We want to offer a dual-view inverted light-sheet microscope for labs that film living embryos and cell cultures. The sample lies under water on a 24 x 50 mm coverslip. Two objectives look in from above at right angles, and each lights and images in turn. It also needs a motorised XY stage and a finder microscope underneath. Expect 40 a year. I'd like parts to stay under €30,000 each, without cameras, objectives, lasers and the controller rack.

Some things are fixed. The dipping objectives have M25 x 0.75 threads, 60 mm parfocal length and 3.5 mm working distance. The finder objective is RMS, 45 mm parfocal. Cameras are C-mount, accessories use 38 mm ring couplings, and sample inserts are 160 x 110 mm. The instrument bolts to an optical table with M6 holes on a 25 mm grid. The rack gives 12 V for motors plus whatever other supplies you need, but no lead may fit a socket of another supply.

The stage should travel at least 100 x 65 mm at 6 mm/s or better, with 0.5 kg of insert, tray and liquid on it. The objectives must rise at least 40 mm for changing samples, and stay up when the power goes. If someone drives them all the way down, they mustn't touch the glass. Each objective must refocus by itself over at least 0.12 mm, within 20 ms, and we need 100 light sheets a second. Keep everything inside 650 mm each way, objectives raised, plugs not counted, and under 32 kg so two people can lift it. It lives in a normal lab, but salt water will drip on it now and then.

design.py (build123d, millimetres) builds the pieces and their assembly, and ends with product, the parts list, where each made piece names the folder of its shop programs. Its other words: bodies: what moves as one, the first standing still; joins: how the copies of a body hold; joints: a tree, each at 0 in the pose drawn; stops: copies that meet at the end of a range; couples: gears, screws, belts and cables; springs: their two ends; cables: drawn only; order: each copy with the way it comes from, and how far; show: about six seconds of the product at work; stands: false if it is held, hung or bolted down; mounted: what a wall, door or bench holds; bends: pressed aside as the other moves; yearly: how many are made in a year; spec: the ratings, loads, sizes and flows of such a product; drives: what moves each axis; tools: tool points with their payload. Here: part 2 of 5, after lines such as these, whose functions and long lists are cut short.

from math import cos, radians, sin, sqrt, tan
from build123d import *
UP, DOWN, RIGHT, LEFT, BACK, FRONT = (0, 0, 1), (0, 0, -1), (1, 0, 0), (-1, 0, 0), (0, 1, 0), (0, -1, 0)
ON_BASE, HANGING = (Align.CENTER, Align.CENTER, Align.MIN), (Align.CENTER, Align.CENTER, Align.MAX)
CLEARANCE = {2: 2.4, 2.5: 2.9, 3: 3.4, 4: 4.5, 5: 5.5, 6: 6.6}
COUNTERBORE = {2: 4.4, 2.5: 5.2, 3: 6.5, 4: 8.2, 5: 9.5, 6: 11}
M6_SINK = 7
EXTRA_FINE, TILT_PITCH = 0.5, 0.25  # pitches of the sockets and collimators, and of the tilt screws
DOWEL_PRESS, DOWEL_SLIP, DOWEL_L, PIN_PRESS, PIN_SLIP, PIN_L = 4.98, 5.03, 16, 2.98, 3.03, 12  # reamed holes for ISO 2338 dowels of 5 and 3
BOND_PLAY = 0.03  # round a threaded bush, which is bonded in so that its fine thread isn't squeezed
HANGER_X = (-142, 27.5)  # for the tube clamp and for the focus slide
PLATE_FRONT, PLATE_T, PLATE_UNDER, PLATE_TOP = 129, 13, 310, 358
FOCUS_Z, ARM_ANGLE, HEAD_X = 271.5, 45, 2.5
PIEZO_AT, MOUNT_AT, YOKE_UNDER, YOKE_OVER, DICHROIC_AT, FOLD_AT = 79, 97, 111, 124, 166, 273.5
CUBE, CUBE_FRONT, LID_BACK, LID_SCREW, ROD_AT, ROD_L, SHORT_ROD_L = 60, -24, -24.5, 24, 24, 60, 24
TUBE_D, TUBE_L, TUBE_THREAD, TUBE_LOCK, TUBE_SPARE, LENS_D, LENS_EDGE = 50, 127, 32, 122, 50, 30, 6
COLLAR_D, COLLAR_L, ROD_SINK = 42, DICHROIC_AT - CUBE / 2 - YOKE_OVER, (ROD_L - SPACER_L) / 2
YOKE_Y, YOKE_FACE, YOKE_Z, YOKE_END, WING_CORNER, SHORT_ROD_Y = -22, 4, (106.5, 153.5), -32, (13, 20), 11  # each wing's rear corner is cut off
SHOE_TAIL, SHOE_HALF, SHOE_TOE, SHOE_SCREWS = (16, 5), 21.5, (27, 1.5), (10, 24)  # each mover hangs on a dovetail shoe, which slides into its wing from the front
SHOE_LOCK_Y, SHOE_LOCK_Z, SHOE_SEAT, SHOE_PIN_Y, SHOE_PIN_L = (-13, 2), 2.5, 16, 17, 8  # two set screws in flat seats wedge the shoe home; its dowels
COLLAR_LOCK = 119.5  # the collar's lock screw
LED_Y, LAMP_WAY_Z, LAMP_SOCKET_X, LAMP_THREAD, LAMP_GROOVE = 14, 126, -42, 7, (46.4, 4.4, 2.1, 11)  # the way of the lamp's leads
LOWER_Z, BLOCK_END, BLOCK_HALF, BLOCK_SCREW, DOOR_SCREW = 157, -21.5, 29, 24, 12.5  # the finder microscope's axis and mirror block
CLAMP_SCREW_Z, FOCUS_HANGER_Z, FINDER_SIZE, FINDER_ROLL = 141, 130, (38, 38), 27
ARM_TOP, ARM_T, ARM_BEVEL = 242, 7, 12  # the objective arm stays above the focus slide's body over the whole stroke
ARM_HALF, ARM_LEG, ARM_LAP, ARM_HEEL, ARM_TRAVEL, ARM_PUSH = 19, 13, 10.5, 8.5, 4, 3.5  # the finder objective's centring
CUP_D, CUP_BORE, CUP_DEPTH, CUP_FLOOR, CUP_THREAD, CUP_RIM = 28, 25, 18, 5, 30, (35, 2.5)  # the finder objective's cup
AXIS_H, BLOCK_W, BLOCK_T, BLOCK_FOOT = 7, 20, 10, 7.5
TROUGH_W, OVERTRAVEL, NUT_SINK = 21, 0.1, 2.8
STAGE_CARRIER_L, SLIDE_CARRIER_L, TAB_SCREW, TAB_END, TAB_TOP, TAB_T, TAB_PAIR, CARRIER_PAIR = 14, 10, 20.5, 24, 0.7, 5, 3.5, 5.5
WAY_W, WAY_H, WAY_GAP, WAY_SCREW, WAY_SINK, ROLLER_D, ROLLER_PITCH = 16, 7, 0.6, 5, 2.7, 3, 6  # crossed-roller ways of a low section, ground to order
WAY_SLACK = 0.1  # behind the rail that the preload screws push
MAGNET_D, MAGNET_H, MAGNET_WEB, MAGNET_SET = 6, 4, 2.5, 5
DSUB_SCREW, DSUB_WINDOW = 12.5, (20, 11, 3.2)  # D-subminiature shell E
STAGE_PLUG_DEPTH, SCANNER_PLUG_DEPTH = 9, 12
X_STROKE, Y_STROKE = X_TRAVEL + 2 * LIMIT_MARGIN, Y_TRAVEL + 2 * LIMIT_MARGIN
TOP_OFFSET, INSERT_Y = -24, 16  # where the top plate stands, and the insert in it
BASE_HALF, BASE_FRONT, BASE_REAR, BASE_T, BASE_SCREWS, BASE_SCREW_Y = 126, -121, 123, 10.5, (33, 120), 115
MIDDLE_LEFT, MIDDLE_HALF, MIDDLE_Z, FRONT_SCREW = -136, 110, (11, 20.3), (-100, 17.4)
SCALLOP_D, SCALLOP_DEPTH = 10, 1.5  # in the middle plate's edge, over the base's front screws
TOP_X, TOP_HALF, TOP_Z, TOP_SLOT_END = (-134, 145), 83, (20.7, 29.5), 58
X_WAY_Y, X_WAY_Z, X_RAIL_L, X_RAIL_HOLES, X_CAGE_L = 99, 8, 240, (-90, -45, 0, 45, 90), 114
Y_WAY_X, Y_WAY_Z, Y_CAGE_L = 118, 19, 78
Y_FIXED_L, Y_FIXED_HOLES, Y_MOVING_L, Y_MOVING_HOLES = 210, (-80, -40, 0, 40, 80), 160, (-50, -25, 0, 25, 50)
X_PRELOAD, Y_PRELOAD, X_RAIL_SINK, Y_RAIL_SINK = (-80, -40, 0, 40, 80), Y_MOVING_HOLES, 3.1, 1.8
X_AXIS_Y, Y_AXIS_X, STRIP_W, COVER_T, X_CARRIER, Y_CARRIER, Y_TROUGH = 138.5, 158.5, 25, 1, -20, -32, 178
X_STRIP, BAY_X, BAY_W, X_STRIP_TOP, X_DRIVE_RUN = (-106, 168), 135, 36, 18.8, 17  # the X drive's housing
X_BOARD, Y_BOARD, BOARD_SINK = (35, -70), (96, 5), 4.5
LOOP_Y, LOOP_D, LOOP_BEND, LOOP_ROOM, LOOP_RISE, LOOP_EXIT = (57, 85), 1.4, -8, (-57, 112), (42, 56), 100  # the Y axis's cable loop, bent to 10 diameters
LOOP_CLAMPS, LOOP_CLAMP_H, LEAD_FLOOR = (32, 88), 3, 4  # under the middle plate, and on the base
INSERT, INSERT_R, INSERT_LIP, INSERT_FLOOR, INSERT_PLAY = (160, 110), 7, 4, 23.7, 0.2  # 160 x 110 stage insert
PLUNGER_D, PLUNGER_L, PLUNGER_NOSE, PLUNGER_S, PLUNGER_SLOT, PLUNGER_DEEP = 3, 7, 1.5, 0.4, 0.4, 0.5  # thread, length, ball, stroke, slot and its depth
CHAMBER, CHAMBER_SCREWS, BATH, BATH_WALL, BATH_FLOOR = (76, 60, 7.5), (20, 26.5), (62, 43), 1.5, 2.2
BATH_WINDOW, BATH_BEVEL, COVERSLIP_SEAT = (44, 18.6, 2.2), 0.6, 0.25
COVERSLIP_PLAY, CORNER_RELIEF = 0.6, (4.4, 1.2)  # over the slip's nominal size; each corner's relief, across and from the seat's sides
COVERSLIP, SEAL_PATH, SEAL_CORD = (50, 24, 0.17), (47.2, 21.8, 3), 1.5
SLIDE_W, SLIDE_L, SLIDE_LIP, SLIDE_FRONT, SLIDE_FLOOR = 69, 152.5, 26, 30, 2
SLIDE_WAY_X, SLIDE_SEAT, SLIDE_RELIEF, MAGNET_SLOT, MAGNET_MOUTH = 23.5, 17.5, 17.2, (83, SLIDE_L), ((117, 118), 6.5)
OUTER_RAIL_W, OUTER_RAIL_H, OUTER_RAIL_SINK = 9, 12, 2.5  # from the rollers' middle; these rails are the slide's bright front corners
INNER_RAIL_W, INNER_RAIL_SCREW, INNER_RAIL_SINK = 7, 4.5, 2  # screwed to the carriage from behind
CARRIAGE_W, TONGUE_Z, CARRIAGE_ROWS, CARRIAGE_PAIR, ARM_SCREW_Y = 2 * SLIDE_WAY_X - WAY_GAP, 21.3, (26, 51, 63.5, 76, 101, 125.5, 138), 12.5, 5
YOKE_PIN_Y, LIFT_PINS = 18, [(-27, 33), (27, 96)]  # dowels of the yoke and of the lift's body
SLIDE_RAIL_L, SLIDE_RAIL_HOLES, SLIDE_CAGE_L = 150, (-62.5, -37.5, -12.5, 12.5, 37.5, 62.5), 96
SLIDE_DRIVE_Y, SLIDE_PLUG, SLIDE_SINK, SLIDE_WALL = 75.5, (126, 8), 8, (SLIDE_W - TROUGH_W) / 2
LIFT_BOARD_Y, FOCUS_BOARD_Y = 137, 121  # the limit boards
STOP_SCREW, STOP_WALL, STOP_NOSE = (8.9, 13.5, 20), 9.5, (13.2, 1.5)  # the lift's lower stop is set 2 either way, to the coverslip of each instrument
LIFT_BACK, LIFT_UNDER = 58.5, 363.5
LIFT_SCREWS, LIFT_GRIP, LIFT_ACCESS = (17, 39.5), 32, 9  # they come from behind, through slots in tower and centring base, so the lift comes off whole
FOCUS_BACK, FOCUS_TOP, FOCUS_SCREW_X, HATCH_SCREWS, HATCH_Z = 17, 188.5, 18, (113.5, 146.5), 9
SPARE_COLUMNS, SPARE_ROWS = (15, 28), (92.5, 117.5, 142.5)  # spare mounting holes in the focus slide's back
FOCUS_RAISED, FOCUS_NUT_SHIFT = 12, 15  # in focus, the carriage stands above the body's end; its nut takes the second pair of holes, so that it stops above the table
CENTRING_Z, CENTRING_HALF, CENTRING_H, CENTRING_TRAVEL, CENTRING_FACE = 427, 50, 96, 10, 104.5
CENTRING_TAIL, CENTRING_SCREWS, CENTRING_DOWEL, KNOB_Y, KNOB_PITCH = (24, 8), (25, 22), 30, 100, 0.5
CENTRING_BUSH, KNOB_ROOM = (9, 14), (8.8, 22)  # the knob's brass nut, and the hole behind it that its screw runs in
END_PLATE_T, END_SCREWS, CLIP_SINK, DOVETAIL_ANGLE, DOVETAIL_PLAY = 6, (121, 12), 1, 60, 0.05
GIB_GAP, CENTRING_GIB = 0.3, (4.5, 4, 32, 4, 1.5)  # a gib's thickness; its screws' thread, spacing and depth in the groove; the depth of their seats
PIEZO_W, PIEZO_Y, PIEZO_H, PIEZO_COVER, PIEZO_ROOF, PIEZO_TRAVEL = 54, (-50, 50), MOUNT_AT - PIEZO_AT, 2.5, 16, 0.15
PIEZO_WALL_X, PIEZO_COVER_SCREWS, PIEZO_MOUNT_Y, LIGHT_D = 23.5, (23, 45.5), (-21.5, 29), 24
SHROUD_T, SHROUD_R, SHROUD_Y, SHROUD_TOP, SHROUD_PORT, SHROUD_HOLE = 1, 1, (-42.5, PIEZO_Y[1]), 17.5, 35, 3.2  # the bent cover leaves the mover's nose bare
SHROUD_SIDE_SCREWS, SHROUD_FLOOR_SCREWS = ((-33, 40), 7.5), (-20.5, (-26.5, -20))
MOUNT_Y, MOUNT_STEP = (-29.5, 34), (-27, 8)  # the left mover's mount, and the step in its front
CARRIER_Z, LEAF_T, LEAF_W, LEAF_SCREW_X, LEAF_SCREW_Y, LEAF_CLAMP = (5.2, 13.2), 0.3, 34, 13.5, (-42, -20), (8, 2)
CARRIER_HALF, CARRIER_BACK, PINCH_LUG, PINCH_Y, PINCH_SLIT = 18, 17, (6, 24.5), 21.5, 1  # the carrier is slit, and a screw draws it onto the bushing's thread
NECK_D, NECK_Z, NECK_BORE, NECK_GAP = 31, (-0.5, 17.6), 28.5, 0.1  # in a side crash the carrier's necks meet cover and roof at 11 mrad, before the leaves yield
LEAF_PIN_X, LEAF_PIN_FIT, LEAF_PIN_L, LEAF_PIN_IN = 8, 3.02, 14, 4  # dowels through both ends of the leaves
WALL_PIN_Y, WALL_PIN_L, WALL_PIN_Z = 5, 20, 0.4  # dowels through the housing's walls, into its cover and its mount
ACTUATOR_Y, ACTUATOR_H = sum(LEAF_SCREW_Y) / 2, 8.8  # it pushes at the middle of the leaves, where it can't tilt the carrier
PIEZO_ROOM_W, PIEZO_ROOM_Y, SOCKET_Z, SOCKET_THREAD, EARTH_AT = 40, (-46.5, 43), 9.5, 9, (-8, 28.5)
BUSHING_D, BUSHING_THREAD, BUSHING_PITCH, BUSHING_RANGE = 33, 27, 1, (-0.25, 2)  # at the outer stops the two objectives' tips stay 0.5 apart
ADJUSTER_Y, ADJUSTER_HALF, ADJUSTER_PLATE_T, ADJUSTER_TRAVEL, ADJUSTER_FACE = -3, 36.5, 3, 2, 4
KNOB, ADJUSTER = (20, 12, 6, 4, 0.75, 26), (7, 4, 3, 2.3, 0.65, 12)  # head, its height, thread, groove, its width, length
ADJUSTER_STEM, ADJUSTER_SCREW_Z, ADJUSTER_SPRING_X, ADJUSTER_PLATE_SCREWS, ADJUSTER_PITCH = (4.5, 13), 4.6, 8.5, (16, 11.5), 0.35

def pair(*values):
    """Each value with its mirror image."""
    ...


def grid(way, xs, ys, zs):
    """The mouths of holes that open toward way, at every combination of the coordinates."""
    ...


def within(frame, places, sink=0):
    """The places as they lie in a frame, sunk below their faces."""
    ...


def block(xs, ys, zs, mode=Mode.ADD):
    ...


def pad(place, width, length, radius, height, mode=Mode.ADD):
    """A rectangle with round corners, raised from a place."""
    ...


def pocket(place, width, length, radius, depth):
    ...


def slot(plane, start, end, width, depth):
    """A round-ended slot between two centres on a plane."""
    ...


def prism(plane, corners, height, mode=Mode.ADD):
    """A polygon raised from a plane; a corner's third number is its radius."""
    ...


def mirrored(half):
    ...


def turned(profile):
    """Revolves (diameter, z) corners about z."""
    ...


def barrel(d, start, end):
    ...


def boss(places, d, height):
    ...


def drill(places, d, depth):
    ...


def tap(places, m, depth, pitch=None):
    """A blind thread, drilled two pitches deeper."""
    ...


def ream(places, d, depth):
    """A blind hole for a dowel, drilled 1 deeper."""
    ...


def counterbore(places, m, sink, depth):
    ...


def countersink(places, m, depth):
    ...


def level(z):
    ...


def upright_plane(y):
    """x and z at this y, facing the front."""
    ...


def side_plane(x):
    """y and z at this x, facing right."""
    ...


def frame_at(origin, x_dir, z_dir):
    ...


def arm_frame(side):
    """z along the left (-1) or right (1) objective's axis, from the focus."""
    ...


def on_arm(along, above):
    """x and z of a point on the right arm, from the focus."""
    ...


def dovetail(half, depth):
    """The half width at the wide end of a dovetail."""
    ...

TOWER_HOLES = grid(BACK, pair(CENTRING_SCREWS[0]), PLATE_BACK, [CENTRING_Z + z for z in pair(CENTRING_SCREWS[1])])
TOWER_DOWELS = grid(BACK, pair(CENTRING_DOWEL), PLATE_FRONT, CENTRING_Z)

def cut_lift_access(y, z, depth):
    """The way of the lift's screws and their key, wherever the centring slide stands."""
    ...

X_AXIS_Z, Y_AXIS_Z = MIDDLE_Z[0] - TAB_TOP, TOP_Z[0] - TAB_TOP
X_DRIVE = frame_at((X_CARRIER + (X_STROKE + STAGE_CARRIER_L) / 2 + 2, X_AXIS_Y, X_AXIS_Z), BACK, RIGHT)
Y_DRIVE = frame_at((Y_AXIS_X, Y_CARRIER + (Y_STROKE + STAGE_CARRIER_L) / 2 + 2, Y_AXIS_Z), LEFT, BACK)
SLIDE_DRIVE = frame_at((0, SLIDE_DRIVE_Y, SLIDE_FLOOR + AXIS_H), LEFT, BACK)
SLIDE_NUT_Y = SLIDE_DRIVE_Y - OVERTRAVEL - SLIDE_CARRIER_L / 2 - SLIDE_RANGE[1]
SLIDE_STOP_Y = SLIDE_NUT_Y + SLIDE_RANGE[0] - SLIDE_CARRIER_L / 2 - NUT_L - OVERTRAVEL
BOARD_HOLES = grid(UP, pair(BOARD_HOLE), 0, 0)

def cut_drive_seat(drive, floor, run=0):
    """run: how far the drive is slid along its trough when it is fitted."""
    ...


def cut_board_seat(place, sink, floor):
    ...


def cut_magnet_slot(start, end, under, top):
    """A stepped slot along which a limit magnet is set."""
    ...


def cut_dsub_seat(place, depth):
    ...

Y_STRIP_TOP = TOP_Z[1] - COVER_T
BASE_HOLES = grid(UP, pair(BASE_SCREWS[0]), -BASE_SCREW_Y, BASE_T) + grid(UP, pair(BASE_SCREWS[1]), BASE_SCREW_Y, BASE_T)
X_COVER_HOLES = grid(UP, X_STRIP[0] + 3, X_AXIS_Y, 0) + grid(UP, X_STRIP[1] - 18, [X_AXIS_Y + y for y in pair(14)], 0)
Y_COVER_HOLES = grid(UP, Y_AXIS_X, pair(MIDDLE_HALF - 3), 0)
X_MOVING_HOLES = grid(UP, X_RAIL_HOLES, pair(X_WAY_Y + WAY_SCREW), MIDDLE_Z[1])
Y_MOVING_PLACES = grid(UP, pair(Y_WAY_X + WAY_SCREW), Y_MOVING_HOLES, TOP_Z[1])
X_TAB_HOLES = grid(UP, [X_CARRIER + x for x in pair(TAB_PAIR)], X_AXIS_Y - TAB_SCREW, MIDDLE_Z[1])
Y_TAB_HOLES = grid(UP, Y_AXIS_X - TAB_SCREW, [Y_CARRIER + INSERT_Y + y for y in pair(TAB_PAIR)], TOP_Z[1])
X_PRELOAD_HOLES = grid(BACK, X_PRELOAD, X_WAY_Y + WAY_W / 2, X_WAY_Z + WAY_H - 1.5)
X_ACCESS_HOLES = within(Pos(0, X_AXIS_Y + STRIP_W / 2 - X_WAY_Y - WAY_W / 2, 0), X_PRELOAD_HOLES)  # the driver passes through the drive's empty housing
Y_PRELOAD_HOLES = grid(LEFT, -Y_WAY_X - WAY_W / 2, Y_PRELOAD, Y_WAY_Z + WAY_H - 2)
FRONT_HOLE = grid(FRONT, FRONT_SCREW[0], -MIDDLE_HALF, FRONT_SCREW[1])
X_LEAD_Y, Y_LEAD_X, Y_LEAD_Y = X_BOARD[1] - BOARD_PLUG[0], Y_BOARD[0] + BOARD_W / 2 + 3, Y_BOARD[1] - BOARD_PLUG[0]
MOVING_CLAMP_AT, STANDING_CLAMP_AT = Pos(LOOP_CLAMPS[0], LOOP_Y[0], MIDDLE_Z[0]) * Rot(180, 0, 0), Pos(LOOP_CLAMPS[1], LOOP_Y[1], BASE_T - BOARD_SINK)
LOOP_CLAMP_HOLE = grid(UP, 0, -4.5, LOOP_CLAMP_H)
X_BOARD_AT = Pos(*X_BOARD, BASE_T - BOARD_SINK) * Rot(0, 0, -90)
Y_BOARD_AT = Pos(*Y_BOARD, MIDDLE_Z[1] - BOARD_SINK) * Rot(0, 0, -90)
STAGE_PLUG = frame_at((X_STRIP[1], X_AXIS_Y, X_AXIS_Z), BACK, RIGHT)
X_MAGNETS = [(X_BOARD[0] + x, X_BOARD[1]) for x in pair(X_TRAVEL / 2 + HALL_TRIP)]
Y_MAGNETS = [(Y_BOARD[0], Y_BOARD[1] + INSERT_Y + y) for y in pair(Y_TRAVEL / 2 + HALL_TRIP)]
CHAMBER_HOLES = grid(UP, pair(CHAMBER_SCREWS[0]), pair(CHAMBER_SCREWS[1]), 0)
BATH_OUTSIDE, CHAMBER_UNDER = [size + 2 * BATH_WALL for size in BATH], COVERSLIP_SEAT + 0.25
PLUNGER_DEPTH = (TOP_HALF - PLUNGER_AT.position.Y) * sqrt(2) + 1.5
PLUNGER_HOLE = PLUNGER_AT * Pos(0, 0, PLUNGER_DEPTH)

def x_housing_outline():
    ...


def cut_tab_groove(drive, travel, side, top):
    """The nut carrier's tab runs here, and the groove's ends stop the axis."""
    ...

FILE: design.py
def make_stage_base():
    with BuildPart() as base:
        prism(level(0), [(-BASE_HALF, BASE_FRONT, 4), (BASE_HALF, BASE_FRONT, 4), (BASE_HALF, X_AXIS_Y - BAY_W / 2, 4.2), (X_STRIP[1], X_AXIS_Y - BAY_W / 2), (X_STRIP[1], X_AXIS_Y),
                         (X_STRIP[0], X_AXIS_Y), (X_STRIP[0], BASE_REAR, 4.2), (-BASE_HALF, BASE_REAR)], BASE_T)
        prism(level(0), x_housing_outline(), X_STRIP_TOP)
        pocket(Pos(0, 0, BASE_T), 120, 100, 12, BASE_T)
        for side in (-1, 1):
            block(pair(BASE_HALF), (side * (X_WAY_Y - WAY_W / 2), side * X_WAY_Y), (X_WAY_Z, BASE_T), Mode.SUBTRACT)
            block(pair(BASE_HALF), (side * X_WAY_Y, side * (X_WAY_Y + WAY_W / 2 + 0.5)), (X_WAY_Z - 0.5, BASE_T), Mode.SUBTRACT)
        tap(grid(UP, X_RAIL_HOLES, pair(X_WAY_Y - WAY_SCREW), X_WAY_Z), 2.5, 4.6)
        pocket(Pos(sum(X_STRIP) / 2, X_AXIS_Y, X_STRIP_TOP), X_STRIP[1] - X_STRIP[0] - 12, TROUGH_W, 3.2, X_STRIP_TOP - X_AXIS_Z + AXIS_H)
        cut_tab_groove(X_DRIVE, X_STROKE, -1, X_STRIP_TOP)
        cut_drive_seat(X_DRIVE, X_AXIS_Z - AXIS_H, X_DRIVE_RUN)
        drill(X_ACCESS_HOLES, CLEARANCE[3], STRIP_W)
        cut_board_seat(X_BOARD_AT, BOARD_SINK, BASE_T - BOARD_SINK)
        slot(level(BASE_T), (X_BOARD[0] + 5, X_LEAD_Y), (LOOP_EXIT, X_LEAD_Y), 7, BOARD_SINK)
        pocket(Pos(sum(LOOP_ROOM) / 2, sum(LOOP_Y) / 2, BASE_T), LOOP_ROOM[1] - LOOP_ROOM[0], LOOP_Y[1] - LOOP_Y[0] + 6, 4.5, BOARD_SINK)
        drill(within(STANDING_CLAMP_AT, LOOP_CLAMP_HOLE, LOOP_CLAMP_H), 2, BASE_T - BOARD_SINK)
        slot(level(X_STRIP_TOP), (LOOP_EXIT, X_LEAD_Y), (LOOP_EXIT, X_AXIS_Y - 6), 5, X_STRIP_TOP - LEAD_FLOOR)
        cut_dsub_seat(STAGE_PLUG, STAGE_PLUG_DEPTH)
        counterbore(BASE_HOLES, 4, 4.5, BASE_T)
        tap(within(Pos(0, 0, X_STRIP_TOP), X_COVER_HOLES), 2, 5)
    return base.part


def make_stage_middle():
    under, top = MIDDLE_Z
    strip, lug = (Y_AXIS_X - STRIP_W / 2, Y_AXIS_X + STRIP_W / 2), X_AXIS_Y - TAB_SCREW + 4.5
    with BuildPart() as plate:
        prism(level(under), [(MIDDLE_LEFT, -MIDDLE_HALF), (strip[1], -MIDDLE_HALF), (strip[1], MIDDLE_HALF), (X_CARRIER + 9, MIDDLE_HALF, 4.2), (X_CARRIER + 9, lug),
                             (X_CARRIER - 9, lug), (X_CARRIER - 9, MIDDLE_HALF, 4.2), (MIDDLE_LEFT, MIDDLE_HALF)], top - under)
        block(strip, pair(MIDDLE_HALF), (top, Y_STRIP_TOP))
        pocket(Pos(0, 0, top), 160, 100, 12, top - under)
        for side in (-1, 1):
            seat, relief = (side * X_WAY_Y, side * (X_WAY_Y + WAY_W / 2) + max(side, 0) * WAY_SLACK), (side * X_WAY_Y, side * (X_WAY_Y - WAY_W / 2 - 0.5))
            for ys, z in ((seat, X_WAY_Z + WAY_H), (relief, X_WAY_Z + WAY_H + 0.5)):
                block((MIDDLE_LEFT, strip[1]), ys, (under, z), Mode.SUBTRACT)
            block((side * (Y_WAY_X - WAY_W / 2), side * Y_WAY_X), pair(MIDDLE_HALF), (Y_WAY_Z, top), Mode.SUBTRACT)
            block((side * Y_WAY_X, side * (Y_WAY_X + WAY_W / 2 + 0.5)), pair(MIDDLE_HALF), (Y_WAY_Z - 0.5, top), Mode.SUBTRACT)
        tap(grid(UP, pair(Y_WAY_X - WAY_SCREW), Y_FIXED_HOLES, Y_WAY_Z), 2.5, 4.6)
        counterbore(X_MOVING_HOLES, 3, X_RAIL_SINK, top - X_WAY_Z - WAY_H)
        counterbore(X_TAB_HOLES, 2.5, NUT_SINK, top - under)
        drill(within(Pos(0, MIDDLE_HALF - X_WAY_Y - WAY_W / 2, 0), X_PRELOAD_HOLES), 2.5, MIDDLE_HALF - X_WAY_Y - WAY_W / 2)
        pocket(Pos(Y_AXIS_X, 0, Y_STRIP_TOP), TROUGH_W, Y_TROUGH, 3.2, Y_STRIP_TOP - Y_AXIS_Z + AXIS_H)
        cut_tab_groove(Y_DRIVE, Y_STROKE, 1, Y_STRIP_TOP)
        cut_drive_seat(Y_DRIVE, Y_AXIS_Z - AXIS_H - under)
        cut_board_seat(Y_BOARD_AT, BOARD_SINK, top - under - BOARD_SINK)
        slot(level(Y_STRIP_TOP), (LOOP_RISE[0], LOOP_Y[0]), (Y_AXIS_X - 6, LOOP_Y[0]), 5, Y_STRIP_TOP - top + BOARD_SINK)
        slot(level(top), *[(x, LOOP_Y[0]) for x in LOOP_RISE], 5, top - under)
        slot(level(top), (Y_LEAD_X, Y_LEAD_Y - 3), (Y_LEAD_X, LOOP_Y[0]), 7, BOARD_SINK)
        tap(within(MOVING_CLAMP_AT, LOOP_CLAMP_HOLE, LOOP_CLAMP_H), 2, 5.8)
        for x, y in X_MAGNETS:
            cut_magnet_slot((x - MAGNET_SET, y), (x + MAGNET_SET, y), under, top)
        tap(within(Pos(0, 0, Y_STRIP_TOP), Y_COVER_HOLES), 2, 5)
        tap(FRONT_HOLE, 3, 7)
        drill(grid(UP, pair(BASE_SCREWS[0]), SCALLOP_DEPTH - MIDDLE_HALF - SCALLOP_D / 2, top), SCALLOP_D, top - under)
    return plate.part


def make_stage_top():
    under, top = TOP_Z
    with BuildPart() as plate:
        block(TOP_X, pair(TOP_HALF), TOP_Z)
        pocket(Pos(INSERT_PLAY / 2, INSERT_Y + INSERT_PLAY / 2, top), INSERT[0] + INSERT_PLAY, INSERT[1] + INSERT_PLAY, INSERT_R - 0.2, INSERT_LIP)
        drill([PLUNGER_HOLE], PLUNGER_D, PLUNGER_DEPTH + 1)
        pocket(Pos(0, INSERT_Y, top), INSERT[0] - 10, INSERT[1] - 10, 6.5, top - under)
        for side in (-1, 1):
            block((side * Y_WAY_X, side * (Y_WAY_X + WAY_W / 2) + min(side, 0) * WAY_SLACK), pair(TOP_HALF), (under, Y_WAY_Z + WAY_H), Mode.SUBTRACT)
            block((side * Y_WAY_X, side * (Y_WAY_X - WAY_W / 2 - 0.5)), pair(TOP_HALF), (under, Y_WAY_Z + WAY_H + 0.5), Mode.SUBTRACT)
        counterbore(Y_MOVING_PLACES, 3, Y_RAIL_SINK, top - Y_WAY_Z - WAY_H)
        drill(Y_TAB_HOLES, CLEARANCE[2.5], top - under)
        tab = Y_TAB_HOLES[0].position
        slot(level(top), (tab.X, tab.Y), (tab.X, TOP_SLOT_END), COUNTERBORE[2.5], NUT_SINK)
        drill(within(Pos(TOP_X[0] + Y_WAY_X + WAY_W / 2, 0, 0), Y_PRELOAD_HOLES), 2.5, -TOP_X[0] - Y_WAY_X - WAY_W / 2)
        for x, y in Y_MAGNETS:
            cut_magnet_slot((x, y - MAGNET_SET), (x, y + MAGNET_SET), under, top)
    return plate.part


def make_x_drive_cover():
    with BuildPart() as cover:
        prism(level(0), x_housing_outline(), COVER_T)
        drill(within(Pos(0, 0, COVER_T), X_COVER_HOLES), CLEARANCE[2], COVER_T)
    return cover.part


def make_y_drive_cover():
    with BuildPart() as cover:
        block((Y_AXIS_X - STRIP_W / 2, Y_AXIS_X + STRIP_W / 2), pair(MIDDLE_HALF), (0, COVER_T))
        drill(within(Pos(0, 0, COVER_T), Y_COVER_HOLES), CLEARANCE[2], COVER_T)
    return cover.part


def make_loop_clamp():
    """Grips one end of the Y axis's cable loop."""
    with BuildPart() as clamp:
        block(pair(6), (-8, 2.3), (0, LOOP_CLAMP_H))
        block(pair(6), pair(1.1), (0, LOOP_D - 0.1), Mode.SUBTRACT)
        countersink(LOOP_CLAMP_HOLE, 2, LOOP_CLAMP_H)
    return clamp.part


def glass_seat(glass):
    """Leaves 0.15 all round; the glass's corners stop against the seat's round ones."""
    return glass[0] + 0.3, glass[1] + 3.1, 2.2


def make_insert():
    under, top = TOP_Z[0] + 0.1, TOP_Z[1]
    floor = INSERT_FLOOR + COVERSLIP_SEAT
    length, width = ((size + COVERSLIP_PLAY) / 2 for size in COVERSLIP[:2])
    with BuildPart() as insert:
        pad(Pos(0, 0, top), *INSERT, INSERT_R, -INSERT_LIP)
        pad(Pos(0, 0, top), INSERT[0] - 11, INSERT[1] - 11, INSERT_R, under - top)
        pocket(Pos(0, 0, top), BATH_OUTSIDE[0] + 0.2, BATH_OUTSIDE[1] + 0.2, 6.2, top - floor)
        block(pair(length), pair(width), (INSERT_FLOOR, floor), Mode.SUBTRACT)
        drill(grid(UP, pair(length - CORNER_RELIEF[1]), pair(width - CORNER_RELIEF[1]), floor), CORNER_RELIEF[0], COVERSLIP_SEAT)
        pocket(Pos(0, 0, top), 42, 17, 3.2, top - under)
        drill(within(Pos(0, 0, top), CHAMBER_HOLES), 3, top - under)
    return insert.part


def make_chamber():
    """z from the coverslip's underside. The flange seats on the insert."""
    top, flange = CHAMBER[2], TOP_Z[1] - INSERT_FLOOR
    with BuildPart() as chamber:
        pad(Pos(0, 0, flange), *CHAMBER[:2], 6, top - flange)
        pad(Pos(0, 0, CHAMBER_UNDER), *BATH_OUTSIDE, 6.7, flange - CHAMBER_UNDER)
        pocket(Pos(0, 0, top), *BATH, 5.2, top - BATH_FLOOR)
        pad(Pos(), *BATH_WINDOW, BATH_FLOOR, Mode.SUBTRACT)
        floor = chamber.faces().filter_by(Plane.XY).filter_by_position(Axis.Z, BATH_FLOOR - 0.01, BATH_FLOOR + 0.01)[0]
        chamfer(floor.inner_wires()[0].edges(), BATH_BEVEL)
        with BuildSketch():
            RectangleRounded(SEAL_PATH[0] + 2.4, SEAL_PATH[1] + 2.4, SEAL_PATH[2] + 1.2)
            RectangleRounded(SEAL_PATH[0] - 1.6, SEAL_PATH[1] - 1.6, SEAL_PATH[2] - 0.8, mode=Mode.SUBTRACT)
        extrude(amount=COVERSLIP[2] + 0.8 * SEAL_CORD, mode=Mode.SUBTRACT)
        drill(within(Pos(0, 0, top), CHAMBER_HOLES), CLEARANCE[3], top - flange)
    return chamber.part


def make_plunger_body():
    r = PLUNGER_NOSE / 2
    lip = 0.12 * r
    mouth = sqrt(r * r - max(0, r - PLUNGER_S - lip) ** 2) + 0.02
    with BuildPart() as body:
        with Locations((0, 0, -PLUNGER_L / 2)):
            Cylinder(PLUNGER_D / 2, PLUNGER_L)
        chamfer(body.edges().filter_by(GeomType.CIRCLE), 0.08 * PLUNGER_D)
        with Locations((0, 0, -lip / 2)):
            Cylinder(mouth, lip, mode=Mode.SUBTRACT)  # rolled in, keeps the ball
        with Locations((0, 0, -lip - 0.3 * PLUNGER_L)):
            Cylinder(r + 0.05, 0.6 * PLUNGER_L, mode=Mode.SUBTRACT)  # room for the spring
        with Locations((0, 0, PLUNGER_DEEP / 2 - PLUNGER_L)):
            Box(2 * PLUNGER_D, PLUNGER_SLOT, PLUNGER_DEEP, mode=Mode.SUBTRACT)
    return body.part


def make_plunger_ball():
    with BuildPart() as ball:
        with Locations((0, 0, PLUNGER_S - PLUNGER_NOSE / 2)):
            Sphere(PLUNGER_NOSE / 2)
    return ball.part


def make_chamber_seal():
    """Laid to the shape of its groove, at its free height; the coverslip squeezes it by a fifth."""
    with BuildPart() as seal:
        with BuildSketch():
            RectangleRounded(SEAL_PATH[0] + 1.6, SEAL_PATH[1] + 1.6, SEAL_PATH[2] + 0.8)
            RectangleRounded(SEAL_PATH[0] - 1.6, SEAL_PATH[1] - 1.6, SEAL_PATH[2] - 0.8, mode=Mode.SUBTRACT)
        extrude(amount=SEAL_CORD)
        fillet(seal.edges().filter_by(Plane.XY), 0.7)
    return seal.part


def plate_glass(width, length, thickness):
    with BuildPart() as glass:
        Box(width, length, thickness, align=ON_BASE)
    return glass.part


# ---------------------------------------------------------------- vertical slides

LIFT_BOARD_AT, FOCUS_BOARD_AT = Pos(0, LIFT_BOARD_Y, SLIDE_RELIEF) * Rot(0, 0, 180), Pos(0, FOCUS_BOARD_Y, SLIDE_RELIEF)
SLIDE_RAIL_YS, SLIDE_SHOULDER = [SLIDE_L / 2 + y for y in SLIDE_RAIL_HOLES], SLIDE_WAY_X + OUTER_RAIL_W
LIFT_HOLES = grid(DOWN, pair(LIFT_SCREWS[0]), [CENTRING_Z - LIFT_UNDER + y for y in pair(LIFT_SCREWS[1])], 0)
FOCUS_HOLES = grid(UP, pair(FOCUS_SCREW_X), [FOCUS_TOP - LOWER_Z + y for y in pair(BLOCK_SCREW)], SLIDE_RELIEF)
HATCH_HOLES = grid(RIGHT, SLIDE_W / 2, HATCH_SCREWS, HATCH_Z)
YOKE_PIN_HOLES = grid(UP, pair(CARRIAGE_PAIR), YOKE_PIN_Y, SLIDE_FRONT)
ARM_PIN_HOLE = grid(FRONT, 0, 0, (TONGUE_Z + SLIDE_FRONT) / 2)
ARM_PIN_X, ARM_FACE, ARM_SEAT = FOCUS_BACK + (TONGUE_Z + SLIDE_FRONT) / 2, FOCUS_BACK + SLIDE_FRONT, FOCUS_TOP + FOCUS_RAISED
ARM_HOLES = grid(RIGHT, ARM_FACE + ARM_LEG, pair(CARRIAGE_PAIR), ARM_SEAT - ARM_SCREW_Y)
ARM_PUSH_HOLES = [place for way in (FRONT, BACK) for place in grid(way, ARM_PIN_X, way[1] * ARM_HALF, ARM_SEAT + ARM_PUSH)]
STOP_HOLE = grid(FRONT, STOP_SCREW[0], 0, STOP_SCREW[1])


def carriage_nut_holes(shift):
    return grid(UP, pair(CARRIER_PAIR), SLIDE_NUT_Y + shift, SLIDE_FRONT)


def slide_plug(side):
    return frame_at((side * SLIDE_W / 2, *SLIDE_PLUG), BACK, (side, 0, 0))


def slide_preload_holes(side):
    """In the lip behind one fixed rail."""
    return grid((side, 0, 0), side * SLIDE_W / 2, SLIDE_RAIL_YS, SLIDE_SEAT + WAY_H / 2)


def cut_slide_body(plug_side, trough_end):
    block(pair(SLIDE_W / 2), (0, SLIDE_L), (0, SLIDE_LIP))
    block((-plug_side * SLIDE_SHOULDER, plug_side * (SLIDE_SHOULDER + WAY_SLACK)), (0, SLIDE_L), (SLIDE_SEAT, SLIDE_FRONT), Mode.SUBTRACT)
    drill(slide_preload_holes(plug_side), 2, SLIDE_W / 2 - SLIDE_SHOULDER)
    block(pair(SLIDE_WAY_X), (0, SLIDE_L), (SLIDE_RELIEF, SLIDE_FRONT), Mode.SUBTRACT)
    pocket(Pos(0, (trough_end + SLIDE_L - 2) / 2, SLIDE_RELIEF), TROUGH_W, SLIDE_L - 2 - trough_end, 3.2, SLIDE_RELIEF - SLIDE_FLOOR)
    cut_drive_seat(SLIDE_DRIVE, SLIDE_FLOOR)
    tap(grid(UP, pair(SLIDE_WAY_X + WAY_SCREW), SLIDE_RAIL_YS, SLIDE_SEAT), 2.5, 5.2)
    cut_dsub_seat(slide_plug(plug_side), SLIDE_WALL)

def make_lift_body():
    with BuildPart() as body:
        cut_slide_body(1, STOP_WALL)
        pocket(Pos(0, STOP_NOSE[1] + STOP_WALL, SLIDE_RELIEF), STOP_NOSE[0], 2 * STOP_WALL, 3.2, SLIDE_RELIEF - SLIDE_FLOOR)
        drill(STOP_HOLE, 3, STOP_WALL + 3.2)
        tap(within(LIFT_BOARD_AT, BOARD_HOLES), 2, 4)
        ream([place for x, y in LIFT_PINS for place in grid(DOWN, x, y, 0)], PIN_SLIP, PIN_L / 2 + 1)
        tap(LIFT_HOLES, 4, 10)
        drill(grid(LEFT, -SLIDE_W / 2, 123.5, 7), 3.4, 4)
    return body.part


def make_focus_body():
    with BuildPart() as body:
        cut_slide_body(-1, SLIDE_STOP_Y)
        counterbore(FOCUS_HOLES, 3, SLIDE_RELIEF - SLIDE_SINK, SLIDE_RELIEF)
        for way in (LEFT, RIGHT):
            tap(grid(way, way[0] * SLIDE_W / 2, FOCUS_TOP - FOCUS_HANGER_Z, HANGER_X[1] - FOCUS_BACK), 5, 9)
        pocket(slide_plug(1), *DSUB_WINDOW, SLIDE_WALL)
        drill(within(FOCUS_BOARD_AT, BOARD_HOLES), 2, SLIDE_RELIEF - SLIDE_PLUG[1])
        tap(HATCH_HOLES, 3, 6)
        tap(grid(DOWN, pair(SPARE_COLUMNS[1]), SPARE_ROWS[0], 0) + grid(DOWN, pair(*SPARE_COLUMNS), SPARE_ROWS[2], 0), 4, 4)
        drill(grid(DOWN, pair(*SPARE_COLUMNS), SPARE_ROWS[1], 0), 3.3, 1.5)  # blind, clear of the connector's window
        drill(grid(RIGHT, SLIDE_W / 2, 106.5, 22.5), 3.4, SLIDE_W / 2 - SLIDE_SHOULDER)
    return body.part


def make_hatch():
    """Shuts the focus slide's spare connector opening."""
    with BuildPart() as hatch:
        pad(Pos(sum(HATCH_SCREWS) / 2, HATCH_Z, 0), 41, 15, 1.5, COVER_T)
        drill(grid(UP, HATCH_SCREWS, HATCH_Z, COVER_T), CLEARANCE[3], COVER_T)
    return hatch.part


def make_carriage():
    flange = SLIDE_SEAT + WAY_H
    with BuildPart() as carriage:
        block(pair(CARRIAGE_W / 2), (0, SLIDE_L), (flange, SLIDE_FRONT))
        block(pair(SLIDE_WAY_X - INNER_RAIL_W), (0, SLIDE_L), (TONGUE_Z, flange))
        drill(grid(UP, pair(CARRIAGE_PAIR), CARRIAGE_ROWS, SLIDE_FRONT), 6, SLIDE_FRONT - TONGUE_Z)
        drill(grid(UP, pair(CARRIAGE_PAIR), ARM_SCREW_Y, SLIDE_FRONT) + grid(UP, pair(5.5), 70, SLIDE_FRONT), 4, SLIDE_FRONT - TONGUE_Z)
        tap(grid(DOWN, pair(SLIDE_WAY_X - INNER_RAIL_SCREW), SLIDE_RAIL_YS, flange), 2, 3.6)
        counterbore(carriage_nut_holes(0) + carriage_nut_holes(FOCUS_NUT_SHIFT), 2.5, NUT_SINK, SLIDE_FRONT - TONGUE_Z)
        cut_magnet_slot(*[(0, y) for y in MAGNET_SLOT], TONGUE_Z, SLIDE_FRONT)
        slot(level(SLIDE_FRONT), *[(0, y) for y in MAGNET_MOUTH[0]], MAGNET_MOUTH[1], SLIDE_FRONT - TONGUE_Z - MAGNET_H - MAGNET_WEB)
        drill(YOKE_PIN_HOLES, PIN_PRESS, SLIDE_FRONT - TONGUE_Z)
        ream(ARM_PIN_HOLE, PIN_PRESS, PIN_L / 2)
    return carriage.part


def make_objective_arm():
    """Rises from the focus carriage and reaches over the slide to the objective's cup. Its heel slides on the carriage's end, between two screws that bear on a dowel."""
    outer, heel, under, foot = ARM_FACE + ARM_LEG, ARM_FACE - ARM_HEEL, ARM_TOP - ARM_T, ARM_SEAT - ARM_LAP
    with BuildPart() as arm:
        prism(upright_plane(ARM_HALF), [(-ARM_HALF, ARM_TOP), (outer - ARM_BEVEL, ARM_TOP), (outer, ARM_TOP - ARM_BEVEL), (outer, foot), (ARM_FACE, foot), (ARM_FACE, ARM_SEAT),
                                        (heel, ARM_SEAT), (heel, under, 4.2), (-ARM_HALF, under)], 2 * ARM_HALF)
        drill(grid(UP, 0, 0, ARM_TOP), CUP_THREAD, ARM_T)
        for y in pair(CARRIAGE_PAIR):
            ends = [(y + shift, ARM_SEAT - ARM_SCREW_Y) for shift in pair(ARM_TRAVEL / 2)]
            slot(side_plane(outer), *ends, CLEARANCE[4], ARM_LEG)
            slot(side_plane(outer), *ends, COUNTERBORE[4] - 0.7, 4.5)
        slot(level(ARM_SEAT + PIN_L / 2 + 0.5), *[(ARM_PIN_X, y) for y in pair(ARM_TRAVEL / 2)], 3.2, PIN_L / 2 + 0.5)
        drill(ARM_PUSH_HOLES, 3, ARM_HALF - ARM_TRAVEL / 2)
    return arm.part


# ---------------------------------------------------------------- centring slide

END_PLATE_HOLES = grid(RIGHT, CENTRING_HALF + END_PLATE_T, END_SCREWS[0], pair(END_SCREWS[1]))
SADDLE_PIN_HOLES = [place for x, y in LIFT_PINS for place in grid(FRONT, x, LIFT_BACK, LIFT_UNDER + y - CENTRING_Z)]
KNOB_NUT_HOLE = grid(RIGHT, CENTRING_HALF - CENTRING_TRAVEL / 2, KNOB_Y, 0)
CENTRING_GIB_AT, ADJUSTER_GIB_AT = frame_at((0, CENTRING_FACE, 0), UP, BACK), Pos(0, ADJUSTER_Y, ADJUSTER_FACE)  # x from the dovetail's middle toward the gib, z into the groove


def gib_holes(gib, x):
    return grid(RIGHT, x, pair(0, gib[2]), gib[3])


def gib_seat(tail, gib):
    """From the middle of a dovetail to the flat seats that its gib screws bear on."""
    return dovetail(tail[0], gib[3]) + gib[0] - gib[4]


def gib_section(tail, gib):
    half, depth = tail
    return [(dovetail(half, z) + x, z) for x, z in ((0, GIB_GAP), (gib[0], GIB_GAP), (gib[0], depth), (0, depth))]


def gib_strip(tail, gib, half_length):
    with BuildPart() as strip:
        prism(upright_plane(half_length - GIB_GAP), gib_section(tail, gib), 2 * (half_length - GIB_GAP))
        drill(gib_holes(gib, gib_seat(tail, gib) + gib[0]), gib[1] + 0.2, gib[0])
    return strip.part


def cut_dovetail_groove(frame, tail, gib, half_length):
    """Wider on one side, by the gib and the gap behind it."""
    half, depth = tail
    wider = gib[0] + GIB_GAP
    prism(Plane(frame * upright_plane(half_length).location), [(-half, 0), (half + wider, 0), (dovetail(half, depth) + wider, depth), (-dovetail(half, depth), depth)], 2 * half_length, Mode.SUBTRACT)


def make_centring_gib():
    return gib_strip(CENTRING_TAIL, CENTRING_GIB, CENTRING_HALF)


def make_centring_base():
    screws = within(CENTRING_GIB_AT, gib_holes(CENTRING_GIB, CENTRING_H / 2))
    with BuildPart() as base:
        block(pair(CENTRING_HALF), (CENTRING_FACE, PLATE_FRONT), pair(CENTRING_H / 2))
        cut_dovetail_groove(CENTRING_GIB_AT, CENTRING_TAIL, CENTRING_GIB, CENTRING_HALF)
        tap(within(Pos(0, -PLATE_T, -CENTRING_Z), TOWER_HOLES), 6, 12)
        ream(within(Pos(0, 0, -CENTRING_Z), TOWER_DOWELS), DOWEL_PRESS, DOWEL_L / 2)
        cut_lift_access(CENTRING_FACE, 0, PLATE_FRONT - CENTRING_FACE)
        drill(screws, 4, CENTRING_H / 2 - CENTRING_TAIL[0])
        drill(screws, CLEARANCE[4], 7)
        for way in (LEFT, RIGHT):
            tap(grid(way, way[0] * CENTRING_HALF, END_SCREWS[0], pair(END_SCREWS[1])), 4, 10)
    return base.part


def make_centring_saddle():
    half, depth = CENTRING_TAIL[0] - DOVETAIL_PLAY, CENTRING_TAIL[1] - 0.4
    end, face = CENTRING_HALF - CENTRING_TRAVEL / 2, CENTRING_FACE - DOVETAIL_PLAY
    with BuildPart() as saddle:
        block(pair(SLIDE_W / 2), (LIFT_BACK, face), pair(CENTRING_H / 2))
        block(pair(end), (face - 16, face), pair(CENTRING_H / 2))
        prism(side_plane(-end), [(face, half), (face + depth, dovetail(half, depth)), (face + depth, -dovetail(half, depth)), (face, -half)], 2 * end)
        pocket(frame_at((0, LIFT_BACK, 4), RIGHT, FRONT), 56, 40, 6.5, 30)
        counterbore(grid(BACK, pair(LIFT_SCREWS[0]), face, pair(LIFT_SCREWS[1])), 4, face - LIFT_BACK - LIFT_GRIP, face - LIFT_BACK)
        ream(SADDLE_PIN_HOLES, PIN_PRESS, PIN_L / 2)
        ream(KNOB_NUT_HOLE, CENTRING_BUSH[0] + BOND_PLAY, CLIP_SINK + CENTRING_BUSH[1])
        drill(KNOB_NUT_HOLE, *KNOB_ROOM)
        drill(KNOB_NUT_HOLE, 10.5, CLIP_SINK)  # takes the knob's E-clip at the end of the travel
    return saddle.part


def bush_profile(m, d, length):
    return [(m, 0), *barrel(d, 0, length), (m, length)]


def make_centring_bush():
    return round_piece(bush_profile(KNOB[2], *CENTRING_BUSH))


def make_centring_end_plate():
    with BuildPart() as plate:
        pad(frame_at((CENTRING_HALF, PLATE_FRONT - 19, 0), BACK, RIGHT), 38, 40, 3, END_PLATE_T)
        drill(END_PLATE_HOLES, CLEARANCE[4], END_PLATE_T)
        drill(grid(LEFT, CENTRING_HALF, KNOB_Y, 0), 6.1, END_PLATE_T)
    return plate.part


def captive_profile(head, height, m, groove, width, length, plate, stem=(0, 0)):
    """A knurled head, its stem if it has one, a journal, a groove for an E-clip just clear of the end plate, then the thread."""
    clip, (neck, reach) = -plate - 0.05, stem
    return [(0, reach + height), *barrel(head, reach, reach + height)[::-1], *([(neck, reach), (neck, 0)] if reach else []), (m, 0), (m, clip), (groove, clip), (groove, clip - width),
            (m, clip - width), (m, 0.4 - length), (m - 0.8, -length), (0, -length)]


KNOB_PROFILE = captive_profile(*KNOB, END_PLATE_T)
ADJUSTER_PROFILE = captive_profile(*ADJUSTER, ADJUSTER_PLATE_T, ADJUSTER_STEM)


def make_centring_knob():
    with BuildPart() as knob:
        turned(KNOB_PROFILE)
    return knob.part


def e_clip(groove, outer, thickness):
    with BuildPart() as clip:
        with BuildSketch():
            Circle(outer / 2)
            Circle(groove / 2, mode=Mode.SUBTRACT)
            Polygon((0, -0.4 * groove), (outer, -0.6 * groove), (outer, 0.6 * groove), (0, 0.4 * groove), align=None, mode=Mode.SUBTRACT)
        extrude(amount=thickness)
    return clip.part


# ---------------------------------------------------------------- yoke and piezo movers

YOKE_BACK = LIFT_BACK - SLIDE_FRONT
YOKE_HOLES = grid(FRONT, pair(CARRIAGE_PAIR), YOKE_FACE, [LIFT_UNDER + y - FOCUS_Z for y in CARRIAGE_ROWS[:2]])
LAMP_SOCKET = grid(BACK, LAMP_SOCKET_X, YOKE_BACK, LAMP_WAY_Z)
LAMP_GROOVE_AT = frame_at((LAMP_SOCKET_X / 2, YOKE_BACK, LAMP_WAY_Z), RIGHT, BACK)
COLLAR_LOCK_HOLES = grid(BACK, pair(on_arm(COLLAR_LOCK, 0)[0]), YOKE_BACK, on_arm(COLLAR_LOCK, 0)[1])
MOUNT_H, SHORT_ROD_SINK = YOKE_UNDER - MOUNT_AT, SHORT_ROD_L - COLLAR_L - ROD_SINK
PIEZO_COVER_HOLES = grid(DOWN, *map(pair, PIEZO_COVER_SCREWS), 0)
PIEZO_LEDGE, LEAF_UNDER = CARRIER_Z[1] + LEAF_T, CARRIER_Z[0] - LEAF_T
LEAF_FREE = LEAF_SCREW_Y[1] - LEAF_SCREW_Y[0] - LEAF_CLAMP[0]
CLAMP_ROOM, CLAMP_ROOM_AT = (PIEZO_ROOM_W, 2 * LEAF_CLAMP[0], 3.2, PIEZO_ROOF - PIEZO_LEDGE), frame_at((0, LEAF_SCREW_Y[1] + 3.5, PIEZO_LEDGE), RIGHT, DOWN)
EARTH_HOLE = frame_at((*EARTH_AT, PIEZO_LEDGE), RIGHT, DOWN)
PIEZO_SOCKET = frame_at((0, PIEZO_Y[1], SOCKET_Z), RIGHT, BACK)
SHROUD_SIDE_HOLES = [place for way in (LEFT, RIGHT) for place in grid(way, way[0] * PIEZO_W / 2, *SHROUD_SIDE_SCREWS)]
SHROUD_FLOOR_HOLES = grid(DOWN, *SHROUD_FLOOR_SCREWS, 0)
ADJUSTER_NUT_HOLE, ADJUSTER_SPRING_HOLE = (grid(FRONT, x, ADJUSTER_Y - ADJUSTER_HALF + ADJUSTER_TRAVEL / 2, ADJUSTER_SCREW_Z) for x in (0, ADJUSTER_SPRING_X))
ADJUSTER_ENDS = [Pos(0, ADJUSTER_Y, 0) * Rot(0, 0, turn) for turn in (0, 180)]  # where its two plates stand
ADJUSTER_PLATE_HOLES = grid(FRONT, pair(ADJUSTER_PLATE_SCREWS[0]), -ADJUSTER_HALF - ADJUSTER_PLATE_T, ADJUSTER_PLATE_SCREWS[1])


def shoe_holes(z):
    return grid(UP, *map(pair, SHOE_SCREWS), z)


def shoe_pin_holes(z):
    return grid(UP, 0, pair(SHOE_PIN_Y), z)


def shoe_lock_holes(side, x):
    """In the end of the left (-1) or right (1) wing; z from the wing's underside."""
    return grid((side, 0, 0), side * x, SHOE_LOCK_Y, SHOE_LOCK_Z)


def wing_frame(side):
    return arm_frame(side) * Pos(0, 0, YOKE_UNDER)


def wing_corner(side):
    """The two ends of the cut across a wing's rear corner."""
    return (side * -YOKE_END, YOKE_BACK - WING_CORNER[1]), (side * (-YOKE_END - WING_CORNER[0]), YOKE_BACK)


def mount_holes(z):
    return grid(UP, pair(PIEZO_WALL_X), PIEZO_MOUNT_Y, z)


def leaf_holes(way, y, z):
    return grid(way, pair(LEAF_SCREW_X), y, z)


def wall_pin_holes(z):
    return grid(UP, pair(PIEZO_WALL_X), WALL_PIN_Y, z)


def leaf_pin_holes(way, y, z):
    return grid(way, pair(LEAF_PIN_X), y, z)


def pinch_hole(side, x):
    """In the outer side of the left (-1) or right (1) mover, for the screw that takes the play out of the bushing's thread when it is snug, and locks it when it is tight."""
    return grid((side, 0, 0), side * x, PINCH_Y, sum(CARRIER_Z) / 2)


def key_holes(x):
    """One in each side, so that housing and shroud serve on either arm."""
    return pinch_hole(-1, x) + pinch_hole(1, x)


def rod_holes(way, z, y=ROD_AT):
    return grid(way, pair(ROD_AT), y, z)


def make_yoke():
    (under, top), (half, depth) = YOKE_Z, SHOE_TAIL
    reach = YOKE_OVER * sqrt(2)
    with BuildPart() as yoke:
        prism(upright_plane(YOKE_BACK), mirrored([(24, under), (44, YOKE_UNDER * sqrt(2) - 44, 6.5), on_arm(YOKE_UNDER, YOKE_END), on_arm(YOKE_OVER, YOKE_END), (reach - top, top)]),
              YOKE_BACK - YOKE_Y)
        prism(level(under), mirrored([(25, YOKE_FACE, 6.5), (45, YOKE_Y - 1)]), top - under, Mode.SUBTRACT)
        counterbore(YOKE_HOLES, 6, M6_SINK, YOKE_BACK - YOKE_FACE)
        ream(grid(BACK, pair(CARRIAGE_PAIR), YOKE_BACK, LIFT_UNDER + YOKE_PIN_Y - FOCUS_Z), PIN_SLIP, PIN_L / 2 + 1)
        for side in (-1, 1):
            wing = wing_frame(side)
            prism(Plane(wing * upright_plane(YOKE_BACK).location), mirrored([(half, 0), (dovetail(half, depth), depth)]), YOKE_BACK - YOKE_Y, Mode.SUBTRACT)
            prism(Plane(wing), [*wing_corner(side), (side * -YOKE_END, YOKE_BACK)], YOKE_OVER - YOKE_UNDER, Mode.SUBTRACT)
            drill([arm_frame(side) * Pos(0, 0, YOKE_OVER)], TUBE_THREAD, YOKE_OVER - YOKE_UNDER - depth)
            drill(within(wing, shoe_lock_holes(side, -YOKE_END)), 3, -YOKE_END - half)
            ream(within(arm_frame(side), rod_holes(UP, YOKE_OVER, SHORT_ROD_Y)), PIN_PRESS, SHORT_ROD_SINK)
        drill(grid(DOWN, 0, LED_Y, under), 3.9, LAMP_WAY_Z - under + 2.5)
        drill(grid(BACK, 0, YOKE_BACK, LAMP_WAY_Z), 3.4, YOKE_BACK - LED_Y)
        drill(COLLAR_LOCK_HOLES, 4, YOKE_BACK - TUBE_THREAD / 2 + 1)
        pocket(LAMP_GROOVE_AT, *LAMP_GROOVE)
        tap(LAMP_SOCKET, LAMP_THREAD, 10, EXTRA_FINE)
    return yoke.part


def make_mover_shoe():
    """Screwed to a mover's mount through its two toes."""
    half, height, (toe, toe_t) = SHOE_TAIL[0] - DOVETAIL_PLAY, SHOE_TAIL[1] - 0.2, SHOE_TOE
    with BuildPart() as shoe:
        prism(upright_plane(toe), mirrored([(half, 0), (dovetail(half, height), height)]), 2 * toe)
        for end in (-1, 1):
            block(pair(2 * half), (end * SHOE_HALF, end * toe), (toe_t, height), Mode.SUBTRACT)
            drill(shoe_lock_holes(end, SHOE_SEAT + 3), 3.2, 3)
        drill(grid(UP, 0, 0, height), LIGHT_D, height)
        drill(shoe_holes(toe_t), CLEARANCE[2.5], toe_t)
        drill(shoe_pin_holes(height), PIN_SLIP, height)
    return shoe.part


def make_lamp():
    with BuildPart() as lamp:
        turned([(0, 0), (3.8, 0), (3.8, 1), (3, 1), (3, 3.7), (2.2, 4.8), (0, 5.2)])
        Box(3, 0.5, 4, align=HANGING)
    return lamp.part


def make_piezo_housing():
    front, back = PIEZO_Y
    roof = LEAF_UNDER + ACTUATOR_H
    with BuildPart() as housing:
        block(pair(PIEZO_W / 2), PIEZO_Y, (PIEZO_COVER, PIEZO_H))
        pad(Pos(0, sum(PIEZO_ROOM_Y) / 2, PIEZO_COVER), PIEZO_ROOM_W, PIEZO_ROOM_Y[1] - PIEZO_ROOM_Y[0], 3.2, PIEZO_LEDGE - PIEZO_COVER, Mode.SUBTRACT)  # inside
        for y, length, top in ((ACTUATOR_Y + 2, LEAF_FREE + 4, roof), (PIEZO_ROOM_Y[1] - 4, 8, PIEZO_ROOF)):
            pad(Pos(0, y, PIEZO_LEDGE), PIEZO_ROOM_W, length, 3.2, top - PIEZO_LEDGE, Mode.SUBTRACT)
        pocket(CLAMP_ROOM_AT, *CLAMP_ROOM)  # the ledge that is left stops the carrier in a crash
        drill(grid(UP, 0, 0, PIEZO_H), NECK_D + 2 * NECK_GAP, PIEZO_H - PIEZO_LEDGE)
        drill(key_holes(PIEZO_W / 2), CLEARANCE[3], 8)
        drill(wall_pin_holes(PIEZO_H) + leaf_pin_holes(UP, LEAF_SCREW_Y[0], PIEZO_H), PIN_PRESS, PIEZO_H - PIEZO_COVER)
        drill(leaf_holes(DOWN, LEAF_SCREW_Y[0], PIEZO_LEDGE) + [EARTH_HOLE], 2.5, PIEZO_H - PIEZO_LEDGE)
        countersink(grid(UP, 0, ACTUATOR_Y, PIEZO_H), 2, PIEZO_H - roof)
        tap(mount_holes(PIEZO_H), 2.5, 5.2)
        tap(within(Pos(0, 0, PIEZO_COVER), PIEZO_COVER_HOLES), 2.5, 4.4)
        drill([PIEZO_SOCKET], SOCKET_THREAD, back - PIEZO_ROOM_Y[1])
        drill(grid(FRONT, 21, front, 10.5), 5.5, 2.5)
        tap(SHROUD_SIDE_HOLES, 2.5, 4)
    return housing.part


def make_piezo_cover():
    with BuildPart() as cover:
        block(pair(PIEZO_W / 2), PIEZO_Y, (0, PIEZO_COVER))
        chamfer(cover.edges().filter_by(Axis.Y).group_by(Axis.Z)[0], SHROUD_R)
        drill(grid(DOWN, 0, 0, 0), NECK_D + 2 * NECK_GAP, PIEZO_COVER)
        drill(wall_pin_holes(PIEZO_COVER), PIN_SLIP, PIEZO_COVER)
        drill(SHROUD_FLOOR_HOLES, 2.5, PIEZO_COVER)
        countersink(PIEZO_COVER_HOLES, 2.5, PIEZO_COVER)
    return cover.part


def make_piezo_shroud():
    """A bent channel round the mover's underside and sides, which keeps splashes out."""
    inner, outer, length = PIEZO_W / 2, PIEZO_W / 2 + SHROUD_T, SHROUD_Y[1] - SHROUD_Y[0]
    with BuildPart() as shroud:
        prism(upright_plane(SHROUD_Y[1]), mirrored([(outer, -SHROUD_T, SHROUD_R + SHROUD_T), (outer, SHROUD_TOP), (inner, SHROUD_TOP), (inner, 0, SHROUD_R)]), length)
        drill(grid(UP, 0, 0, 0), SHROUD_PORT, SHROUD_T)
        drill(within(Pos(), SHROUD_SIDE_HOLES + SHROUD_FLOOR_HOLES, -SHROUD_T) + key_holes(outer), SHROUD_HOLE, SHROUD_T)
    return shroud.part


def piezo_carrier(side):
    under, top = CARRIER_Z
    front, (lug, lug_end), height = LEAF_SCREW_Y[1] - LEAF_CLAMP[0] / 2, PINCH_LUG, NECK_Z[1] - NECK_Z[0]
    with BuildPart() as carrier:
        prism(level(under), mirrored([(CARRIER_HALF, front, 1), (CARRIER_HALF, CARRIER_BACK, 1), (lug, CARRIER_BACK, 2.2), (lug, lug_end, 0.5)]), top - under)
        boss(grid(UP, 0, 0, NECK_Z[0]), NECK_D, height)
        drill(grid(UP, 0, 0, NECK_Z[1]), BUSHING_THREAD, height)
        drill(grid(UP, 0, 0, NECK_Z[1]), NECK_BORE, NECK_Z[1] - top)  # its floor stops the ring, as the lower neck does the bushing's grip
        drill(leaf_holes(UP, LEAF_SCREW_Y[1], top), 2.5, top - under)
        drill(leaf_pin_holes(UP, LEAF_SCREW_Y[1], top), PIN_PRESS, top - under)
        drill(pinch_hole(side, lug), 2.5, 2 * lug)
        drill(pinch_hole(side, lug), CLEARANCE[2.5], lug)
        block(pair(PINCH_SLIT / 2), (0, lug_end), NECK_Z, Mode.SUBTRACT)
    return carrier.part


def make_piezo_carrier():
    return piezo_carrier(1)


def make_left_piezo_carrier():
    return piezo_carrier(-1)


def make_leaf_spacer():
    with BuildPart() as spacer:
        pad(Pos(0, LEAF_SCREW_Y[0], CARRIER_Z[0]), LEAF_W + 2, LEAF_CLAMP[0], 1, CARRIER_Z[1] - CARRIER_Z[0])
        drill(leaf_holes(UP, LEAF_SCREW_Y[0], CARRIER_Z[1]), CLEARANCE[2.5], CARRIER_Z[1] - CARRIER_Z[0])
        drill(leaf_pin_holes(UP, LEAF_SCREW_Y[0], CARRIER_Z[1]), LEAF_PIN_FIT, CARRIER_Z[1] - CARRIER_Z[0])
    return spacer.part


def make_flexure_leaf():
    with BuildPart() as leaf:
        middle = Pos(0, ACTUATOR_Y, 0)
        pad(middle, LEAF_W, LEAF_FREE + 2 * LEAF_CLAMP[0], 1, LEAF_T)
        pad(middle, 18, LEAF_FREE, 1, LEAF_T, Mode.SUBTRACT)
        drill(leaf_holes(UP, LEAF_SCREW_Y, LEAF_T), CLEARANCE[2.5], LEAF_T)
        drill(leaf_pin_holes(UP, LEAF_SCREW_Y, LEAF_T), LEAF_PIN_FIT, LEAF_T)
    return leaf.part


def make_leaf_clamp():
    """Grips a leaf's end over its whole width."""
    width, thickness = LEAF_CLAMP
    with BuildPart() as clamp:
        pad(Pos(), LEAF_W + 2, width, 1, thickness)
        countersink(leaf_holes(UP, 0, thickness), 2.5, thickness)
        drill(leaf_pin_holes(UP, 0, thickness), CLEARANCE[3], thickness)
    return clamp.part


def make_drive_clamp():
    """A leaf clamp with a tongue that reaches under the leaf's window to the actuator."""
    (width, thickness), reach = LEAF_CLAMP, LEAF_SCREW_Y[1] - ACTUATOR_Y
    with BuildPart() as clamp:
        prism(level(0), mirrored([(LEAF_W / 2 + 1, -width / 2, 1), (LEAF_W / 2 + 1, width / 2, 1), (5, width / 2, 2.2), (5, reach + 4, 2)]), thickness)
        countersink(leaf_holes(UP, 0, thickness), 2.5, thickness)
        drill(leaf_pin_holes(UP, 0, thickness), CLEARANCE[3], thickness)
        countersink(grid(UP, 0, reach, thickness), 2, thickness)
    return clamp.part


def make_piezo_actuator():
    """A ceramic stack in a flat steel frame, which multiplies its stroke; it hangs from z = 0."""
    with BuildPart() as actuator:
        prism(upright_plane(4), mirrored([(3, 0), (3, -1.6), (15, -2.4), (15, -6), (3, -6.6)]), 8)
        for side in (-1, 1):
            prism(upright_plane(4), [(side * 3.5, -2.3), (side * 12, -2.9), (side * 12, -3.2), (side * 3.5, -3.2)], 8, Mode.SUBTRACT)
        drill([Pos()], 2, 4.6)
    return actuator.part


def make_piezo_output():
    with BuildPart() as output:
        Box(6, 8, 2.1, align=ON_BASE)
        drill([Pos(0, 0, 2.1)], 2, 2.1)
    return output.part


def round_socket(d):
    with BuildPart() as socket:
        turned([(0, -8), (d, -8), (d, 0), (d + 2, 0), (d + 2, 1.5), (d - 2, 1.5), (d - 2, -4), (0, -4)])
    return socket.part


def make_earth_tag():
    with BuildPart() as tag:
        with BuildSketch():
            Circle(2.4)
            SlotCenterPoint((4.4, 0), (8.8, 0), 2.5)
        extrude(amount=0.3)
        drill([Pos(0, 0, 0.3)], 2.7, 0.3)
        drill([Pos(8.8, 0, 0.3)], 1.2, 0.3)
    return tag.part


def make_piezo_mount():
    with BuildPart() as mount:
        block(pair(PIEZO_W / 2), MOUNT_Y, (0, MOUNT_H))
        block(pair(PIEZO_W / 2), (MOUNT_Y[0], MOUNT_STEP[0]), (MOUNT_STEP[1], MOUNT_H), Mode.SUBTRACT)
        drill(grid(UP, 0, 0, MOUNT_H), LIGHT_D, MOUNT_H)
        tap(shoe_holes(MOUNT_H), 2.5, 4.7)
        counterbore(mount_holes(MOUNT_H), 2.5, 6, MOUNT_H)
        ream(shoe_pin_holes(MOUNT_H), PIN_PRESS, SHOE_PIN_L / 2)
        drill(wall_pin_holes(MOUNT_H), PIN_SLIP, MOUNT_H)
    return mount.part
